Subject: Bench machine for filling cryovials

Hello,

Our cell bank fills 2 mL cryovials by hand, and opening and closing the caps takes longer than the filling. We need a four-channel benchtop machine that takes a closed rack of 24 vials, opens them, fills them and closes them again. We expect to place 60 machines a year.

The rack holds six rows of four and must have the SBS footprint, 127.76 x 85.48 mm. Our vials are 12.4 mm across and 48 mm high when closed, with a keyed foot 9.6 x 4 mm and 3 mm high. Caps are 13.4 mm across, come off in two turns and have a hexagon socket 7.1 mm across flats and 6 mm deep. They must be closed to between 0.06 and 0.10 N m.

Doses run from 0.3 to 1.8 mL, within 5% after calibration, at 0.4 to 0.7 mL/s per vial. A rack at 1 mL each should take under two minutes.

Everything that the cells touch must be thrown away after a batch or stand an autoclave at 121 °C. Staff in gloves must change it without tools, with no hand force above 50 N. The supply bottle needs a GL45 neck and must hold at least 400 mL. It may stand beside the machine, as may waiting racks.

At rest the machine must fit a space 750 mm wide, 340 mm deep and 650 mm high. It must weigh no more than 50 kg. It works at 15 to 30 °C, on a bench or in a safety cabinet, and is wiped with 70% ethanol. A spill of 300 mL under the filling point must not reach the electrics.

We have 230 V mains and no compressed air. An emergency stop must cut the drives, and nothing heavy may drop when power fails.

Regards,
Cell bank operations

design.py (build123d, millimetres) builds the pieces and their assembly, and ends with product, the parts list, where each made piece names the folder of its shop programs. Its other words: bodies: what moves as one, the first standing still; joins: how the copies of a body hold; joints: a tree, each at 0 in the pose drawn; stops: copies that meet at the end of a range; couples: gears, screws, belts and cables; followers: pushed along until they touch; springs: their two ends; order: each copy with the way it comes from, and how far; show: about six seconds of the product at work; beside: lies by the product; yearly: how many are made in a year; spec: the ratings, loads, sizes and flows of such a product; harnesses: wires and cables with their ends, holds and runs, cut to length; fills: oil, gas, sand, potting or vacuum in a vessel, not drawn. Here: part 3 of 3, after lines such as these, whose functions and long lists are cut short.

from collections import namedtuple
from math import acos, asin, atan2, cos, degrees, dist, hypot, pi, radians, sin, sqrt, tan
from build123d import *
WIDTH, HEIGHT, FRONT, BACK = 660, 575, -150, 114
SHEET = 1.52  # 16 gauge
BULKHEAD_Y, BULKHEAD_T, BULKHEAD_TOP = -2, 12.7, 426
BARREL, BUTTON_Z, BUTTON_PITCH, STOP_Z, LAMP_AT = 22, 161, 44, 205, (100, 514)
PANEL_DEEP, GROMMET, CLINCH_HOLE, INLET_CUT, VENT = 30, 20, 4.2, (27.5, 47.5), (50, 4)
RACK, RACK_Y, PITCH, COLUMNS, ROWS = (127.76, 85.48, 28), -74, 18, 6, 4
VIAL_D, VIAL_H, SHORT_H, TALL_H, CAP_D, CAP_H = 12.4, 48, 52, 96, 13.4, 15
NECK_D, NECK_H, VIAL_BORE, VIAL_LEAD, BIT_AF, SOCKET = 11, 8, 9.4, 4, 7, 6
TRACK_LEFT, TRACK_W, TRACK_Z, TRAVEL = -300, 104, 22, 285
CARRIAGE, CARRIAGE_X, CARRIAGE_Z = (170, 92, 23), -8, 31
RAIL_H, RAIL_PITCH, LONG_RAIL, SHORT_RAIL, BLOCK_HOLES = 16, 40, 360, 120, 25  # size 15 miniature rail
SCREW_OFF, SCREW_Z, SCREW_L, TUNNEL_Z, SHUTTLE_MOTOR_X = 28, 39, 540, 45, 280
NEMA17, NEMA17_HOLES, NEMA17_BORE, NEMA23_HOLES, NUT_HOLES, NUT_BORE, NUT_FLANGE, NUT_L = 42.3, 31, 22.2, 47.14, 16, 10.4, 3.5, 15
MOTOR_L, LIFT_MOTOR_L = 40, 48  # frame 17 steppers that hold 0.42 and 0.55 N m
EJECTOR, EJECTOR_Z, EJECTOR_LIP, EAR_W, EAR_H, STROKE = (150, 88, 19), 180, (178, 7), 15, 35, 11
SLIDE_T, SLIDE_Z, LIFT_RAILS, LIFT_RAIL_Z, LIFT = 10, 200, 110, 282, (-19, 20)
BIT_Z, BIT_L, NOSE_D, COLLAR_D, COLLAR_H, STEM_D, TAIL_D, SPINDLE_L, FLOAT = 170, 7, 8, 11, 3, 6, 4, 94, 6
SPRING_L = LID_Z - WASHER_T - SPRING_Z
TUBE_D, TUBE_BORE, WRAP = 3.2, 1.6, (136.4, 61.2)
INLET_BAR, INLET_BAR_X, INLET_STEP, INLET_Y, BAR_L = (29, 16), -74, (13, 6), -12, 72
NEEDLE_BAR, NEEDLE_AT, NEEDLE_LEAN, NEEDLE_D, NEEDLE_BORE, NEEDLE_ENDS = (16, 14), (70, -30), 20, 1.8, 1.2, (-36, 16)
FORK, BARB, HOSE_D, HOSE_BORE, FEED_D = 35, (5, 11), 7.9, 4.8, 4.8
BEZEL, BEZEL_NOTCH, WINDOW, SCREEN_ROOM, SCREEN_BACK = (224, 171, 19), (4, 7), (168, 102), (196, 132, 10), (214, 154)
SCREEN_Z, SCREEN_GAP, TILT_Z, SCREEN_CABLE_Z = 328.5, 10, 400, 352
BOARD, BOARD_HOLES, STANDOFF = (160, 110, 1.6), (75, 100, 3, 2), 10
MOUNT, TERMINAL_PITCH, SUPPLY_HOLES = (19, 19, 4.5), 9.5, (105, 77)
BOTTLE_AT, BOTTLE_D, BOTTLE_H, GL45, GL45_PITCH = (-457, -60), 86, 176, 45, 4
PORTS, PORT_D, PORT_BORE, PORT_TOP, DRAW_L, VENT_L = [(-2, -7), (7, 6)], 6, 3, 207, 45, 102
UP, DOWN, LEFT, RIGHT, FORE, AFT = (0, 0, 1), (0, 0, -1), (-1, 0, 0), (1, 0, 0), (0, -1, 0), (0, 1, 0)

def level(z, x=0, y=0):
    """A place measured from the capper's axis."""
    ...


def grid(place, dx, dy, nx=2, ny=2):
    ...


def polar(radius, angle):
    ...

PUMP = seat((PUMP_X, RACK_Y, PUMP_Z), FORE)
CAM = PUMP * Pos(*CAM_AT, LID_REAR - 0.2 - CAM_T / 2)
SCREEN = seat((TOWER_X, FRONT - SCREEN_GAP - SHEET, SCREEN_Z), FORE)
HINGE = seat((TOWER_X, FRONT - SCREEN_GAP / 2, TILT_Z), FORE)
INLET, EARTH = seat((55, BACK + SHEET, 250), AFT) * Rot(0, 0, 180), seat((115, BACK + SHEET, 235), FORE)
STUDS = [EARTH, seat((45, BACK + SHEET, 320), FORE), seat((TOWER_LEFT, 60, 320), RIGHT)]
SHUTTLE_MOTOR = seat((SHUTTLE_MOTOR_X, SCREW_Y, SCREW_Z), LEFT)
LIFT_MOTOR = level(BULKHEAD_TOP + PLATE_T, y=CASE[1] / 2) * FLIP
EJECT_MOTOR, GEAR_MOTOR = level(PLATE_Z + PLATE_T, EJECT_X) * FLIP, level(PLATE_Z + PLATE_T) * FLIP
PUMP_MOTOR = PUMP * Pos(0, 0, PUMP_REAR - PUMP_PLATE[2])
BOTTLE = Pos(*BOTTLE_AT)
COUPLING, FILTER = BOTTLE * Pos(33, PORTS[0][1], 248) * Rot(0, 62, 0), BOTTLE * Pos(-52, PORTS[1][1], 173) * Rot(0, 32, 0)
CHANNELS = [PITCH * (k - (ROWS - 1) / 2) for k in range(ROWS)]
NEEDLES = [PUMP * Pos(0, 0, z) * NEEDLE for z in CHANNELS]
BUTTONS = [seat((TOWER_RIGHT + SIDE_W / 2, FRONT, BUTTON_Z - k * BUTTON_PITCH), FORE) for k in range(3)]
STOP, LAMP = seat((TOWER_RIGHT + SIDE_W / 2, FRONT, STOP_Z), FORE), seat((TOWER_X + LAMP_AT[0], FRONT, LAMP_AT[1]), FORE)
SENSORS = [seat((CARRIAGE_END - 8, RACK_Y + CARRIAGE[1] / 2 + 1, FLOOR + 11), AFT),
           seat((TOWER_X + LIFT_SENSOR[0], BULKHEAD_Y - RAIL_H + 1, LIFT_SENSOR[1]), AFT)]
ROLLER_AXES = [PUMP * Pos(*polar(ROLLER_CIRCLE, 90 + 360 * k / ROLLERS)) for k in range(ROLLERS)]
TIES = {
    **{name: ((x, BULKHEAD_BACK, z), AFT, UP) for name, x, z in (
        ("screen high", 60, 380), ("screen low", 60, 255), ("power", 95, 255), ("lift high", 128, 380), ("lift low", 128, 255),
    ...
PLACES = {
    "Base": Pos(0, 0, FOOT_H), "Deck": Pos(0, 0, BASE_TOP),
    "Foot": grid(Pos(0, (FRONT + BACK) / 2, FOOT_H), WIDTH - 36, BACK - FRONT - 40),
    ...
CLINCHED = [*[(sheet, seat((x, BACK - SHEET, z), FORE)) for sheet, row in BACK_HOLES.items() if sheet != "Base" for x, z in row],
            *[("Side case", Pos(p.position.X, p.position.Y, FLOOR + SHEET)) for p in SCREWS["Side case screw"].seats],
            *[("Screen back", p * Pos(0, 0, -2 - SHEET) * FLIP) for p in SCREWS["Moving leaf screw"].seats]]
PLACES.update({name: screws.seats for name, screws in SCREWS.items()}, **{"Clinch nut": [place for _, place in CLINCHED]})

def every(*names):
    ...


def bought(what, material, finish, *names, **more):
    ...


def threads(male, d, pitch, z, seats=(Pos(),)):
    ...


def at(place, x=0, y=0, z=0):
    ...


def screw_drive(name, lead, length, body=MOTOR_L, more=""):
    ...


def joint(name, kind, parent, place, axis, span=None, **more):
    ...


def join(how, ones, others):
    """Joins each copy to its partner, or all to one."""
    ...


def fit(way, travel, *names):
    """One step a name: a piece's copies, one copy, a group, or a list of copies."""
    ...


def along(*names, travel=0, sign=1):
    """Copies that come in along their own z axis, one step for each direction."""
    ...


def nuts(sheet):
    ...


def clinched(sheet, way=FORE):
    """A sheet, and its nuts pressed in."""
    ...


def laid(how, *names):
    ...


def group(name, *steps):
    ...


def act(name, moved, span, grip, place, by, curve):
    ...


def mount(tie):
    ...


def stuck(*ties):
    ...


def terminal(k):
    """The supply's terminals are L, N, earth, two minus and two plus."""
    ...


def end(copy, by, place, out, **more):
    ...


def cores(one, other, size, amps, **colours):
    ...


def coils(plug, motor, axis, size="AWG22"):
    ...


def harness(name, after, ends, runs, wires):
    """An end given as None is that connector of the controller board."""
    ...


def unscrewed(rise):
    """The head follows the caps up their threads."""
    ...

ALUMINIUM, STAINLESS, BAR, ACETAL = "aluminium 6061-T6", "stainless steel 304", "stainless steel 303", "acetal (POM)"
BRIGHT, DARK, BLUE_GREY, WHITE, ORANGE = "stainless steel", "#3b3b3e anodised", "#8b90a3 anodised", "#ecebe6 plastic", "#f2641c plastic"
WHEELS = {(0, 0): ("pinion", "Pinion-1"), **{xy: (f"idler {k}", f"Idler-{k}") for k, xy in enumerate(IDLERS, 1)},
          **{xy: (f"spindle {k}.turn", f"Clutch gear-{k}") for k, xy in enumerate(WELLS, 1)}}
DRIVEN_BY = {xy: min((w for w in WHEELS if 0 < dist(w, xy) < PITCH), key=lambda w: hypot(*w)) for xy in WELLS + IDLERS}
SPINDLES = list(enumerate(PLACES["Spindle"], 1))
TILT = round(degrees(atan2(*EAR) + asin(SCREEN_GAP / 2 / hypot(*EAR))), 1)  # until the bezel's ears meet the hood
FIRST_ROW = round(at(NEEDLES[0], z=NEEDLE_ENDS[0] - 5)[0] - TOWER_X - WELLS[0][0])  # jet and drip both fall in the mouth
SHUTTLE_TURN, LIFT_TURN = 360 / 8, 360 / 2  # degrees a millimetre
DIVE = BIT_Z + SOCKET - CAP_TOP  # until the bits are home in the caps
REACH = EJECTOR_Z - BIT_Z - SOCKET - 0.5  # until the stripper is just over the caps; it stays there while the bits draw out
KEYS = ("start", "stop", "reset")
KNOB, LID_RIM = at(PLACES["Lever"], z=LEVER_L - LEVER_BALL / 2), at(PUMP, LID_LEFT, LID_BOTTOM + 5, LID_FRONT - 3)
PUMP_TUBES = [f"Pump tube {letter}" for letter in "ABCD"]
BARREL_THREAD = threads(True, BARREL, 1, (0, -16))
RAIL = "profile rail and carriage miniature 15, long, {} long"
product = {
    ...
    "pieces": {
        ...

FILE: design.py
        **bought("ORING 5.5x1", "rubber EPDM", "black rubber", "Bit ring"),
        **bought("shoulder screw 8 x 20, M6, ISO 7379", STAINLESS, BRIGHT, "Shoulder screw", threads=threads(True, 6, 1, (0, -11))),
        **bought("male-female hexagon standoff M5 x 50 + 8", "brass", "nickel", "Pillar",
                 threads=threads(True, 5, 0.8, (0, -8)) + threads(False, 5, 0.8, (50, 38))),
        **bought("male-female hexagon standoff M3 x 10 + 6", "brass", "nickel", "Standoff",
                 threads=threads(True, 3, 0.5, (0, -6)) + threads(False, 3, 0.5, (STANDOFF, 2.5))),
        **bought("rubber foot 25 x 15 with steel washer, screw hole M5, 20 kg", "rubber", "black rubber", "Foot"),
        **bought("open cable grommet, hole 20, bore 14", "rubber", "black rubber", "Grommet"),
        **bought("self-adhesive four-way tie mount 19 x 19", "PA6", WHITE, "Tie mount"),
        **bought("self-adhesive rubber bumper 14 x 10", "rubber", "black rubber", "Bumper"),
        **{name: entry for axis, length in (("Shuttle", LONG_RAIL), ("Lift", SHORT_RAIL)) for name, entry in {
            **bought(RAIL.format(length), "stainless steel 440C", "blackened steel", f"{axis} rail"),
            **bought(RAIL.format(length), "stainless steel 440C", BRIGHT, f"{axis} block",
                     threads=threads(False, 3, 0.5, (RAIL_H, RAIL_H - 4), grid(Pos(), BLOCK_HOLES, BLOCK_HOLES)))}.items()},
        **screw_drive("Shuttle", 8, SCREW_L), **screw_drive("Lift", 2, 150, LIFT_MOTOR_L, ", bearings for 300 N thrust"), **screw_drive("Eject", 2, 50),
        **bought("DC motor with planetary gearhead, 42 across, 24 V 2.8 A, 60 rpm, 5 N m, with leads", "steel", "zinc steel", "Gear motor", grams=690,
                 threads=threads(False, 4, 0.7, (0, -8), [Pos(*polar(16, 45 + 90 * k)) for k in range(4)])),
        **bought("DC motor with planetary gearhead, 42 across, 24 V 2.8 A, 60 rpm, 5 N m, with leads", "steel", BRIGHT, "Gear motor shaft"),
        **bought("hybrid stepper motor, frame 23, 1.5 A, 1.2 N m, 8 mm shaft with flat, with leads", "laminated steel", "black paint", "Pump motor", grams=700),
        **bought("hybrid stepper motor, frame 23, 1.5 A, 1.2 N m, 8 mm shaft with flat, with leads", BAR, BRIGHT, "Pump motor shaft"),
        **bought("stainless flat push button for a 22 mm hole, 1 NO, 24 V 2 A", STAINLESS, BRIGHT, "Button body", grams=29, threads=BARREL_THREAD),
        **bought("stainless flat push button for a 22 mm hole, 1 NO, 24 V 2 A", STAINLESS, BRIGHT, "Button"),
        **bought("emergency stop button 22 mm, 32 mm head, twist release, 1 NC 5 A", "PA6", "yellow plastic", "Emergency stop body", threads=BARREL_THREAD),
        **bought("emergency stop button 22 mm, 32 mm head, twist release, 1 NC 5 A", "PA6", "#e8231f plastic", "Emergency stop head"),
        **bought("panel indicator lamp 22 mm, LED, 24 V 0.4 W, green, with leads", STAINLESS, "chrome", "Lamp body", grams=25, threads=BARREL_THREAD),
        **bought("panel indicator lamp 22 mm, LED, 24 V 0.4 W, green, with leads", "PC", "#7df5cf plastic", "Lamp lens"),
        **bought("panel nut M22 x 1", "brass", "nickel", "Panel nut", threads=threads(False, BARREL, 1, (0, 3))),
        **bought("inductive sensor M8 x 50, 4 mm, NPN 24 V, with cable", STAINLESS, BRIGHT, "Home sensor", threads=threads(True, 8, 1, (0, 50))),
        **bought("7 inch serial touch display module, 24 V 4 W, with lead", "FR4", "black plastic", "Display", grams=230),
        **bought("7 inch serial touch display module, 24 V 4 W, with lead", "glass", "#c5e2ee plastic", "Display glass"),
        **bought("monitor torque hinge 80 wide, 2.5 N m", STAINLESS, BRIGHT, "Hinge fixed leaf", "Hinge moving leaf"),
        **bought("enclosed power supply 24 V 108 W, 4.5 A, 129 x 97 x 30", "aluminium", "aluminium", "Power supply", grams=340,
                 threads=threads(False, 3, 0.5, (0, 2), grid(Pos(), *SUPPLY_HOLES))),
        **bought("snap-in mains entry module: C14 inlet, fuse T2A and two-pole switch, prewired, 250 V", "PA6", "black plastic", "Mains inlet"),
        **bought("cryovial 2 ml with keyed foot and socket screw cap", "PP", "#d9d5de plastic", "Vial"),
        **bought("cryovial 2 ml with keyed foot and socket screw cap", "PP", ORANGE, "Vial cap"),
        **bought("cryovial 5 ml, keyed foot", "PP", WHITE, "Tall vial", prop=True,
                 threads=threads(True, NECK_D, VIAL_LEAD, (TALL_H - CAP_H, TALL_H - CAP_H + NECK_H))),
        **bought("cryovial screw cap with socket", "PP", ORANGE, "Tall vial cap", prop=True,
                 threads=threads(False, NECK_D, VIAL_LEAD, (0, NECK_H))),
        **bought("cryovial 2 ml with cap", "PP", WHITE, "Short white vial", prop=True),
        **bought("cryovial 5 ml with cap", "PP", WHITE, "Tall white vial", prop=True),
        **bought("pump tubing 1.6 x 3.2", "TPE", WHITE, *PUMP_TUBES, "Rear branch hose", "Front branch hose", tube=TUBE_D),
        **bought("tubing 1.6 x 4.8", "TPE", WHITE, "Feed hose", tube=FEED_D),
        **bought("tubing 4.8 x 7.9", "silicone", "#dcdce4 plastic", "Supply hose", "Vent hose", "Dip hose", tube=HOSE_D),
        **bought("flat gasket for a GL45 cap, 42 x 31 x 2", "silicone", WHITE, "Cap gasket"),
        **bought("barbed Y connector for 1.6 bore", "PP", WHITE, "Y piece"),
        **bought("autoclavable cable tie, 2.5 wide, drawn tight and trimmed", "PA6", "black plastic", "Feed tie", "Hose tie"),
        **bought("quick coupling pair, barbs for 4.8 and 1.6 bore", "PP", "#e9dcd0 plastic", "Coupling"),
        **bought("quick coupling pair, barbs for 4.8 and 1.6 bore", "PP", "#a98bb0 plastic", "Coupling latch"),
        **bought("disc vent filter 50 mm, 0.2 um, stepped barbs", "PP", "#c3c5c8 plastic", "Vent filter"),
    },
    "bodies": {
        "frame": ["Base-1"],
        "shuttle": every("Shuttle block", "Carriage", "Carriage screw", "Nest post", "Nest post screw", "Nest", "Nest screw",
                         "Shuttle nut", "Shuttle nut screw", "Vial") + ["Rack-1"],
        **{f"cap {k}": [f"Vial cap-{k}"] for k, _ in SPINDLES},
        "shuttle screw": ["Shuttle screw-1"], "lift screw": ["Lift screw-1"],
        "head": every("Lift block", "Slide plate", "Slide screw", "Gear case", "Case screw", "Case dowel", "Bearing plate",
                      "Bearing plate screw", "Clutch spring", "Thrust washer", "Pillar", "Pillar screw", "Motor plate", "Motor plate screw",
                      "Gear motor", "Gear motor screw", "Eject motor", "Eject motor screw", "Lift nut", "Lift nut screw") + [mount("head")],
        "ejector": every("Ejector", "Stripper", "Stripper screw", "Ejector rod", "Ear screw", "Yoke", "Yoke screw", "Eject nut", "Eject nut screw"),
        "eject screw": ["Eject screw-1"],
        "pinion": ["Pinion-1", "Gear motor shaft-1", "Set screw-1"],
        **{f"idler {k}": [copy] for k, copy in enumerate(every("Idler"), 1)},
        **{f"spindle {k}": [f"Spindle-{k}", f"Bit ring-{k}", f"Clutch pin-{k}", f"Clutch gear-{k}"] for k, _ in SPINDLES},
        "rotor": [*every("Rotor", "Roller pin", "Bearing inner ring", "Pump motor shaft"), "Set screw-2"],
        **{f"roller {k}": [copy] for k, copy in enumerate(every("Roller"), 1)},
        "lid": every("Pump lid", "Shoulder screw", "Lever stop pin"),
        "lever": every("Latch cam", "Lever"),
        "screen": [*every("Bezel", "Screen back", "Screen screw", "Display", "Display glass", "Display screw", "Hinge moving leaf",
                          "Moving leaf screw", "Bumper"), *nuts("Screen back"), "Grommet-5"],
        "start": ["Button-1"], "stop": ["Button-2"], "reset": ["Button-3"], "emergency": ["Emergency stop head-1"],
    },
    "joins": [
        *join("weld", every("Hood top", "Tier top", "Side wall"), every("Hood", "Upper tier", "Side case")),  # TIG, dressed flush
        *join("press", every("Clutch pin"), every("Spindle")),
        *join("press", every("Roller pin", "Bearing inner ring"), ["Rotor-1"]),
        *join("press", every("Case dowel"), ["Gear case-1"]),
        *join("press", every("Lift stop pin", "Catch pin", "Lever stop pin", "Bearing outer ring", "Earth stud"),
              every("Bulkhead", "Pump plate", "Pump lid", "Pump cheek", "Back panel", "Back panel", "Hood")),
        *join("press", every("Clinch nut"), every(*[sheet for sheet, _ in CLINCHED])),  # clinched, as the studs are; hardened stainless
        *join("snap", every("Grommet", "Mains inlet"), every("Left cheek", "Right cheek", "Right cheek", "Hood", "Screen back", "Back panel")),
        *join("glue", every("Tie mount"), every(*["Bulkhead"] * 11, "Eject motor", "Pump plate", "Deck", "Side wall", "Hinge bar", "Hood", "Hood", "Back panel")),
        *join("glue", every("Bumper"), ["Screen back-1"]),
        *join("glue", every("Sight glass", "Hinge bar"), every("Side case", "Hood")),
        ["Lamp lens-1", "Lamp body-1", "glue"],  # the lamp is sold with its lens sealed in
        *join("glue", every("Needle"), ["Needle bar-1"]),
        *join("weld", every("Draw stem", "Vent stem"), ["Bottle cap-1"]),  # pushed in tight, then hot-air welded all round
        *join("press", every(*PUMP_TUBES), every("Needle")),
        *join("press", every(*PUMP_TUBES), ["Inlet bar-1"]),
        *join("press", every(*PUMP_TUBES), every("Y piece")[1:]),
        *join("press", every("Rear branch hose", "Front branch hose"), every("Y piece")[1:]),
        *join("press", every("Rear branch hose", "Front branch hose", "Feed hose"), ["Y piece-1"]),
        *join("press", every("Feed hose", "Supply hose", "Supply hose", "Dip hose"), every("Coupling", "Draw stem")),
        *join("press", every("Vent stem", "Vent filter"), ["Vent hose-1"]),
        *join("clamp", every("Feed tie", "Hose tie"), every("Feed hose", "Front branch hose", "Rear branch hose", "Rear branch hose",
                                                            *PUMP_TUBES[:2], "Front branch hose", *PUMP_TUBES[2:], *PUMP_TUBES * 2)),
        *join("rests", every("Vial", "Short white vial", "Tall white vial", "Tall vial"), every("Rack")),
        ["Rack-1", "Nest-1", "rests"],
    ],
    "beside": every("Rack", "Short white vial", "Tall white vial", "Tall vial", "Tall vial cap")[1:],
    "joints": [
        joint("shuttle", "slide", "frame", level(CARRIAGE_Z), RIGHT, (-TRAVEL, 0)),
        joint("shuttle screw", "hinge", "frame", SHUTTLE_MOTOR, LEFT, (-TRAVEL * SHUTTLE_TURN, 0),
              after={f"cap {k}": NECK_H + 1 for k, _ in SPINDLES}),  # once the caps are clear of the necks
        joint("head", "slide", "frame", level(LIFT_RAIL_Z, y=BULKHEAD_Y - RACK_Y), UP, LIFT),
        joint("lift screw", "hinge", "frame", LIFT_MOTOR, DOWN, [z * LIFT_TURN for z in LIFT]),
        joint("ejector", "slide", "head", level(EJECTOR_Z), UP, (-STROKE, 0)),  # it has no sensor, and homes against its upper stop
        joint("eject screw", "hinge", "head", EJECT_MOTOR, DOWN, (-STROKE * LIFT_TURN, 0)),
        joint("pinion", "hinge", "head", PLACES["Pinion"], UP),
        *[joint(f"idler {k}", "hinge", "head", place, UP) for k, place in enumerate(PLACES["Idler"], 1)],
        *[joint(f"spindle {k}", "turn-slide", "head", place, UP, {"slide": (0, FLOAT)}) for k, place in SPINDLES],
        *[joint(f"cap {k}", "slide", "frame", place, UP, (0, DIVE), holds_by=[f"Vial cap-{k}", f"Bit ring-{k}"])
          for k, place in enumerate(PLACES["Vial cap"], 1)],
        joint("rotor", "hinge", "frame", PUMP, AFT),
        *[joint(f"roller {k}", "hinge", "rotor", place, FORE) for k, place in enumerate(ROLLER_AXES, 1)],
        joint("lid", "hinge", "frame", PLACES["Hinge pin"], AFT, (0, 90), after={"lever": 90}, holds_by="hand"),
        joint("lever", "hinge", "lid", CAM, FORE, (0, 90), holds_by=["Latch cam-1", "Catch pin-1"]),
        joint("screen", "hinge", "frame", HINGE, LEFT, (0, TILT), holds_by=["Hinge moving leaf-1", "Hinge fixed leaf-1"]),
        *[joint(name, "slide", "frame", place, AFT, (0, 3)) for name, place in zip(KEYS, BUTTONS)],
        joint("emergency", "slide", "frame", STOP, AFT, (0, 4)),  # it latches, and is twisted to let go
    ],
    "stops": [{"joint": name, "at": limit, "between": [f"{a}-1", f"{b}-1"]} for name, limit, a, b in (
        ("shuttle", 0, "Carriage", "Base"), ("shuttle", -TRAVEL, "Carriage", "End block"),
        ("head", LIFT[0], "Slide plate", "Lift stop pin"), ("head", LIFT[1], "Slide plate", "Lift stop pin"),
        ("ejector", 0, "Ejector", "Gear case"), ("ejector", -STROKE, "Ejector rod", "Bearing plate"),
        ("lid", 0, "Pump lid", "Pump cheek"), ("lid", 90, "Pump lid", "Pump cheek"),
        ("lever", 0, "Latch cam", "Catch pin"), ("lever", 90, "Latch cam", "Lever stop pin"),
        ("screen", 0, "Bumper", "Hood"), ("screen", TILT, "Bezel", "Hood"))],
    "couples": [
        {"follows": "shuttle", "drive": "shuttle screw", "ratio": 1 / SHUTTLE_TURN, "starts": 4, "between": ["Shuttle nut-1", "Shuttle screw-1"]},
        {"follows": "head", "drive": "lift screw", "ratio": 1 / LIFT_TURN, "between": ["Lift nut-1", "Lift screw-1"]},
        {"follows": "ejector", "drive": "eject screw", "ratio": 1 / LIFT_TURN, "between": ["Eject nut-1", "Eject screw-1"]},
        *[{"follows": WHEELS[xy][0], "drive": WHEELS[DRIVEN_BY[xy]][0], "ratio": -1, "between": [WHEELS[xy][1], WHEELS[DRIVEN_BY[xy]][1]]}
          for xy in sorted(DRIVEN_BY, key=lambda xy: hypot(*xy))],
    ],
    "followers": [{"joint": f"spindle {k}.slide", "between": [f"Spindle-{k}", f"Vial cap-{k}"], "toward": -1} for k, _ in SPINDLES],
    "springs": [{"copy": f"Clutch spring-{k}", "from": [f"spindle {k}", at(place)], "to": ["head", at(place, z=SPRING_L)]}
                for k, place in enumerate(PLACES["Clutch spring"], 1)],
    "order": [
        *fit(UP, 10, "Base", "Deck"), *fit(DOWN, 20, "Foot"), *along("Foot screw"),
        *fit(UP, 30, "Shuttle rail"), *along("Shuttle rail screw"),
        {"put": ["Shuttle block-1"], "path": [(-LONG_RAIL, 0, 0), (0, 0, 30)]},
        group("shuttle drive", *fit(UP, 10, "Shuttle bracket"), *fit(RIGHT, SCREW_L + 5, every("Shuttle motor", "Shuttle screw")),
              *along("Shuttle motor screw")),
        group("shuttle", *fit(UP, 10, "Carriage", "Nest post"), *along("Nest post screw"), *fit(RIGHT, 20, "Shuttle nut"),
              *along("Shuttle nut screw"), *fit(RIGHT, SCREW_L, "@shuttle drive"), *fit(LEFT, 20, "End block")),
        *fit(UP, 50, "@shuttle"), *along("Carriage screw", "Shuttle bracket screw", "End block screw"), *fit(UP, 20, "Nest"), *along("Nest screw"),
        *fit(UP, 35, "Rack-1", "Vial", "Vial cap"),  # the user loads it last, from the front, with the head raised
        group("ejector", *fit(DOWN, 25, "Ejector", "Stripper"), *along("Stripper screw")),
        group("slide", *fit(AFT, 20, "Slide plate", "Lift block"), *along("Slide screw")),
        group("gearbox", *fit(UP, 10, "Gear case"),
              *[step for k, _ in SPINDLES for step in (
                  group(f"spindle {k}", *fit(LEFT, 15, f"Spindle-{k}", f"Clutch pin-{k}")), *fit(UP, 90, f"@spindle {k}"))],
              *fit(UP, 65, "Clutch gear", "Idler", "Clutch spring", "Thrust washer", "Pinion", "Case dowel", "Bearing plate"),
              *along("Bearing plate screw"), *fit(UP, 70, "Ejector rod", "Pillar"), *fit(DOWN, 50, "Bit ring", "@ejector"), *along("Ear screw"),
              *fit(AFT, 20, "@slide"), *along("Case screw")),
        group("yoke", *fit(UP, 15, "Yoke", "Eject nut"), *along("Eject nut screw")),
        group("head motors", *fit(UP, 55, "Motor plate", "Lift nut"), *along("Lift nut screw"),
              *fit(UP, 55, every("Gear motor", "Gear motor shaft"), every("Eject motor", "Eject screw")), *along("Gear motor screw", "Eject motor screw")),
        group("lift drive", *fit(UP, 155, "Lift bracket", every("Lift motor", "Lift screw")), *along("Lift motor screw")),
        group("capper", *fit(FORE, 20, "Bulkhead", "Lift rail"), *along("Lift rail screw"), *fit(UP, 260, "@gearbox"), *fit(AFT, 40, "Lift stop pin"),
              *fit(UP, 40, "@yoke"), *along("Yoke screw"), *fit(UP, 60, "@head motors"), *along("Motor plate screw", "Pillar screw"),
              *fit(RIGHT, 6, "Set screw-1"), *fit(UP, 60, "@lift drive"), *along("Lift bracket screw"),
              *stuck(*list(TIES)[:12]), *fit(AFT, 45, "Home sensor", "Sensor nut", "Standoff", "Controller board"), *along("Board screw")),
        *fit(UP, 160, "@capper"), *along("Bulkhead screw"),
        *[group(sheet.lower(), *clinched(sheet)) for sheet in ("Left cheek", "Right cheek", "Lower tier")],
        *fit(UP, 20, "Front post"), *along("Post screw"), *fit(LEFT, 45, "@left cheek", "Grommet-1"), *fit(UP, 450, "@right cheek"),
        *fit(RIGHT, 10, "Grommet-2", "Grommet-3"), *fit(FORE, 20, "Handle"), *along("Handle screw"), *fit(UP, 450, "@lower tier"),
        group("rotor", *fit(UP, 10, "Rotor"),
              *[{"put": [copy], "path": [tuple(place.position - PUMP.position)]} for copy, place in zip(every("Roller"), ROLLER_AXES)],
              *fit(FORE, 75, "Roller pin")),
        group("pump", *fit(FORE, 20, "Pump plate", "Catch pin", "Hinge pin", "Pump bed"), *along("Hinge pin screw", "Bed screw"),
              *fit(AFT, 30, every("Pump motor", "Pump motor shaft")), *along("Pump motor screw"), *fit(FORE, 110, "@rotor"), *fit(RIGHT, 8, "Set screw-2")),
        *fit(UP, 130, "@pump"), *along("Pump plate screw"), *stuck("pump", "deck"),
        group("hood", *clinched("Hood"), *fit(UP, 10, "Hood top"), *fit(LEFT, 20, "Earth stud-3"), *fit(RIGHT, 20, "Earth washer-3", "Earth nut-3"),
              *fit(FORE, 40, "Grommet-4", every("Lamp body", "Lamp lens")), *fit(AFT, 40, "Panel nut-5", "Hinge bar"),
              *stuck("hood front", "hood left", "hood right")),
        group("upper tier", *clinched("Upper tier"), *fit(UP, 10, "Tier top")),
        *fit(UP, 260, "@hood", "@upper tier"), *along("Cover screw", "Hood screw", "Tier screw"),
        group("side wall", *clinched("Side wall")),
        group("side case", *clinched("Side case", UP), *fit(RIGHT, 30, "@side wall"), *fit(AFT, 10, "Sight glass"),
              *fit(FORE, 40, *[[f"Button body-{k}", f"Button-{k}"] for k in (1, 2, 3)], every("Emergency stop body", "Emergency stop head")),
              *fit(AFT, 40, every("Panel nut")[:4]), *stuck("side")),
        {"put": ["@side case"], "path": [(0, 0, 35), (70, 0, 0)]}, *along("Side case screw"),
        # Bars, needles, hoses and ties come to the user as one sterile set, which is laid in with the lid open
        group("needles", *fit(UP, 10, "Needle bar"), *along("Needle", travel=50)),
        *fit(RIGHT, 20, "@needles"), *fit(LEFT, 50, "Inlet bar"), *along("Needle thumb screw", "Inlet thumb screw"),
        group("cheek", *fit(AFT, 10, "Pump cheek", every("Bearing inner ring", "Bearing outer ring"))),
        group("lid", *fit(AFT, 25, "Pump lid", "Lever stop pin", "Latch cam"), *fit(AFT, 35, "Shoulder screw"), *fit(UP, 15, "Lever"),
              *fit(DOWN, 25, "@cheek")),
        *fit(FORE, 110, "@lid"), *along("Cheek screw"),  # hinge pin and cheek are set in their holes with the lever shut
        group("screen back", *clinched("Screen back")),
        group("screen", *fit(AFT, 25, "Bezel", every("Display", "Display glass")), *along("Display screw"),
              *fit(AFT, 10, "@screen back", "Grommet-5", "Bumper", every("Hinge moving leaf", "Hinge fixed leaf")), *along("Screen screw", "Moving leaf screw")),
        *fit(FORE, 20, "@screen"), *along("Fixed leaf screw"),
        # The earth nuts are drawn tight only after the ring terminals are on
        group("back", *fit(AFT, 30, "Back panel", every("Earth stud")[:2], "Mains inlet", "Supply washer"), *fit(FORE, 20, "Power supply"),
              *along("Supply screw"), *stuck("mains"), *fit(FORE, 20, every("Earth washer")[:2], every("Earth nut")[:2])),
        *fit(AFT, 50, "@back"), *along("Back screw"),
        *laid("threaded", *PUMP_TUBES), *fit(LEFT, 10, every("Y piece")[1:]), *laid("threaded", "Rear branch hose", "Front branch hose"),
        *fit(LEFT, 10, "Y piece-1"), *laid("threaded", "Feed hose"), *laid("tied", "Feed tie", "Hose tie"),
        *fit(tuple(-COUPLING.z_axis.direction), 10, every("Coupling", "Coupling latch")), *laid("threaded", "Supply hose"),
        group("bottle cap", *fit(UP, 80, "Bottle cap", "Draw stem", "Vent stem"), *fit(DOWN, 90, "Cap gasket", "Dip hose")),
        group("bottle", *fit(UP, 10, "Bottle"), *fit(UP, BOTTLE_H, "@bottle cap")),
        *fit(DOWN, 15, "@bottle"), *laid("threaded", "Vent hose"), *along("Vent filter", travel=15, sign=-1),
        *fit(FORE, 200, every("Rack")[1:]), *fit(UP, 25, "Short white vial", "Tall white vial", "Tall vial", "Tall vial cap"),
    ],
    "harnesses": [
        harness("Mains", "Earth nut-1",
                {"inlet": end("Mains inlet-1", "spade 4.8", INLET * Pos(0, 12, -24), FORE, row=RIGHT, pitch=9),
                 "supply": end("Power supply-1", "fork M3.5", terminal(1), DOWN, row=RIGHT, pitch=TERMINAL_PITCH),
                 "stud": end("Earth stud-1", "ring M4", EARTH * Pos(0, 0, SHEET), UP, row=FORE)},
                [["inlet", 80, "mains", 47, "supply"], ["stud", 70, "mains"]],
                [["L", "inlet.1", "supply.1", "0.75 mm2 brown", 1], ["N", "inlet.2", "supply.2", "0.75 mm2 blue", 1],
                 ["PE", "inlet.3", "stud.1", "0.75 mm2 green-yellow"], ["PE", "stud.1", "supply.3", "0.75 mm2 green-yellow"]]),
        harness("Hood earth", "Tier screw-1",
                {"panel": end("Earth stud-2", "ring M4", STUDS[1] * Pos(0, 0, SHEET), UP, row=FORE),
                 "hood": end("Earth stud-3", "ring M4", STUDS[2] * Pos(0, 0, SHEET), UP, row=RIGHT)},
                [["panel", 150, "hood"]], [["PE", "panel.1", "hood.1", "1.5 mm2 green-yellow"]]),
        harness("24 V", "Tier screw-1",
                {"J1": None, "supply": end("Power supply-1", "fork M3.5", terminal(4.5), DOWN, row=LEFT, pitch=TERMINAL_PITCH)},
                [["J1", 70, "power", 170, "supply"]], cores("J1", "supply", "AWG18", 4, VIN="red", GND="black")),
        harness("Shuttle motor", "Tier screw-1", {"J3": None, "motor": end("Shuttle motor-1", "lead", SHUTTLE_MOTOR * Pos(NEMA17 / 2, -9, -30), AFT)},
                [["motor", 65, "deck", 200, at(PLACES["Grommet"][1]), "J3"]], coils("J3", "motor", "SHUTTLE")),
        harness("Shuttle sensor", "Tier screw-1", {"J12": None, "sensor": end("Home sensor-1", "lead", SENSORS[0] * Pos(0, 0, 50), AFT)},
                [["sensor", 65, "shuttle sensor", 50, "J12"]], cores("J12", "sensor", "AWG26", 0.02, P24="brown", HOME1="black", GND="blue")),
        harness("Lift", "Tier screw-1",
                {"J4": None, "J11": None, "motor": end("Lift motor-1", "lead", LIFT_MOTOR * Pos(0, -NEMA17 / 2, -30), AFT),
                 "sensor": end("Home sensor-2", "lead", SENSORS[1] * Pos(0, 0, 50), AFT)},
                [["motor", 100, "lift high", 130, "lift low", 70, "J4"], ["sensor", 105, "lift low", 70, "J11"]],
                coils("J4", "motor", "LIFT") + cores("J11", "sensor", "AWG26", 0.02, P24="brown", HOME2="black", GND="blue")),
        harness("Head", "Board screw-1",
                {"J5": None, "J7": None, "eject": end("Eject motor-1", "lead", EJECT_MOTOR * Pos(0, NEMA17 / 2, -30), FORE),
                 "capper": end("Gear motor-1", "lead", GEAR_MOTOR * Pos(0, 20.9, -100), FORE)},
                [["eject", 55, "head", 265, at(EJECT_MOTOR, 28, -45, -145), "head high", 135, "head low", 75, "J5"],
                 ["capper", 150, "head"], ["head low", 70, "J7"]],
                coils("J5", "eject", "EJECT", "AWG22 flex") + cores("J7", "capper", "AWG22 flex", 2.4, CAPPER_A="red", CAPPER_B="black")),
        harness("Pump", "Tier screw-1", {"J6": None, "motor": end("Pump motor-1", "lead", PUMP_MOTOR * Pos(28.2, 0, -45), RIGHT)},
                [["motor", 105, "pump", 185, at(PLACES["Grommet"][0]), "J6"]], coils("J6", "motor", "PUMP")),
        harness("Buttons", "Side case screw-1",
                {"J2": None, "J8": None, "halt": end("Emergency stop body-1", "solder", STOP * Pos(0, 0, -PANEL_DEEP), AFT, row=RIGHT, pitch=11),
                 **{key: end(f"Button body-{k + 1}", "solder", BUTTONS[k] * Pos(0, 0, -PANEL_DEEP), AFT, row=RIGHT, pitch=5.5)
                    for k, key in enumerate(KEYS)}},
                [["halt", 110, "side", 175, at(PLACES["Grommet"][2]), "keys", 90, "J2"], ["keys", 65, "J8"],
                 ["start", 90, "side"], ["stop", 95, "side"], ["reset", 125, "side"]],
                cores("J2", "halt", "AWG18", 4, P24="red", VMOT="orange")
                + [wire for k, key in enumerate(KEYS) for wire in (
                    [key.upper(), f"J8.{k + 1}", f"{key}.1", "AWG24 white", 0.01], ["GND", f"{KEYS[k - 1]}.2" if k else "J8.4", f"{key}.2", "AWG24 black", 0.01])]),
        harness("Lamp", "Tier screw-1", {"J10": None, "lamp": end("Lamp body-1", "lead", LAMP * Pos(0, 0, -PANEL_DEEP), AFT)},
                [["lamp", 85, "hood right", 150, "lamp high", 135, "lamp low", 75, "J10"]], cores("J10", "lamp", "AWG24", 0.02, P24="red", LAMP="black")),
        harness("Screen", "Fixed leaf screw-1", {"J9": None, "display": end("Display-1", "lead", PLACES["Display"] * Pos(0, SCREEN_CABLE_Z - SCREEN_Z, -1.6), AFT)},
                [["display", 250, at(PLACES["Grommet"][3]), "hood front", 135, "hood left", 160, "screen high", 130, "screen low", 70, "J9"]],
                cores("J9", "display", "AWG24 flex", 0.2, P24="red", TX="yellow", RX="green", GND="black")),
    ],
    "show": [
        {"light": True, "move": {"lift screw": -DIVE * LIFT_TURN}, "seconds": 0.6},
        {"move": unscrewed(DIVE), "seconds": 1},
        {"move": {"shuttle screw": FIRST_ROW * SHUTTLE_TURN}, "seconds": 0.8},
        {"move": {"shuttle screw": (FIRST_ROW - (COLUMNS - 1) * PITCH) * SHUTTLE_TURN, "rotor": 720}, "seconds": 1.4, "steady": True},
        {"move": {"shuttle screw": 0}, "seconds": 0.8},
        {"move": {**unscrewed(0), "eject screw": -REACH * LIFT_TURN}, "seconds": 1},
        {"move": {"lift screw": (STROKE - REACH - DIVE) * LIFT_TURN, "eject screw": -STROKE * LIFT_TURN}, "seconds": 0.5},
    ],
    "fills": [{"in": "Bottle-1", "of": "water", "litres": 0.28}],
    "spec": {
        "size": [None, None, HEIGHT], "grams": 45000, "volts": 230, "watts": 100,
        "mates": [["Nest-1", "SBS nest"], ["Rack-1", "cryovial hole"], ["Bottle-1", "GL45 neck"], ["Bottle cap-1", "GL45 cap"]],
        "wetted": every("Bottle", "Dip hose", "Draw stem", "Supply hose", "Coupling", "Feed hose", "Y piece", "Rear branch hose",
                        "Front branch hose", *PUMP_TUBES, "Needle"),
        "meets": ["water", "ethanol", "autoclave"], "range_c": [15, 30],  # only the bottle, with its cap and hoses, is autoclaved
        # A roller always shuts each tube: the way is open from the bottle to the rotor, and from the rotor to the tip
        "flows": [{"of": "water", "bar": 1, "bore": 1, "in": start, "out": stop} for start, stop in (
            (at(BOTTLE, *PORTS[0], 9), at(PUMP, INLET_BAR_X + INLET_BAR[0], INLET_Y, CHANNELS[0])),
            (at(NEEDLES[0], z=NEEDLE_ENDS[1] + 1), at(NEEDLES[0], z=NEEDLE_ENDS[0] + 1)))],
        # With every bit riding on its cap, the lift presses 24 springs of 13.3 N; the head's weight gives 60 N of that
        "work": [{"drive": f"{screw} screw", "by": "motor", "out": out, "travel": travel, "newtons": newtons, "rated": rated}  # half the holding torque
                 for screw, out, travel, newtons, rated in (("shuttle", "shuttle", TRAVEL, 20, 210), ("lift", "head", LIFT[1] - LIFT[0], 260, 275),
                                                            ("eject", "ejector", STROKE, 120, 210))],
        "acts": [
            act("lid latch", "lever", (0, 90), "Lever-1", KNOB, [["Latch cam-1", "Catch pin-1"], "back pressure of the tubes"], [[0, 0], [7, 22], [30, 6], [90, 1]]),
            act("lift the pump lid", "lid", (0, 90), "Pump lid-1", LID_RIM, [], [[0, 12], [45, 4], [90, -7]]),
            act("lower the pump lid", "lid", (90, 0), "Pump lid-1", LID_RIM, [], [[90, 7], [45, -4], [0, -12]]),
            act("clamp the tubes", "lever", (90, 0), "Lever-1", KNOB, [["Latch cam-1", "Catch pin-1"], "back pressure of the tubes"], [[90, 1], [45, 15], [20, 28], [0, 12]]),
            {"act": "tube from hole", "mate": "cryovial", "hold": "Rack-2", "by": [], "curve": [[0, 0.1], [23, 0.1]], "source": "worked"},
            {"act": "plate in nest", "mate": "SBS plate", "hold": "Nest-1", "by": [], "curve": [[0, 3], [26, 3]], "source": "worked"},
            act("tilt the screen", "screen", (0, TILT), "Bezel-1", at(SCREEN, 0, BEZEL_NOTCH[1] - BEZEL[1] / 2, BEZEL[2] / 2), ["a bought torque hinge"], [[0, 18], [TILT, 22]]),
            act("key press", "start", (0, 3), "Button-1", at(BUTTONS[0], z=2.5), ["the bought button's spring"], [[0, 1.5], [3, 4]]),
            act("emergency stop", "emergency", (0, 4), "Emergency stop head-1", at(STOP, z=26), ["a bought latch"], [[0, 5], [3, 25], [4, 10]]),
        ],
    },
}
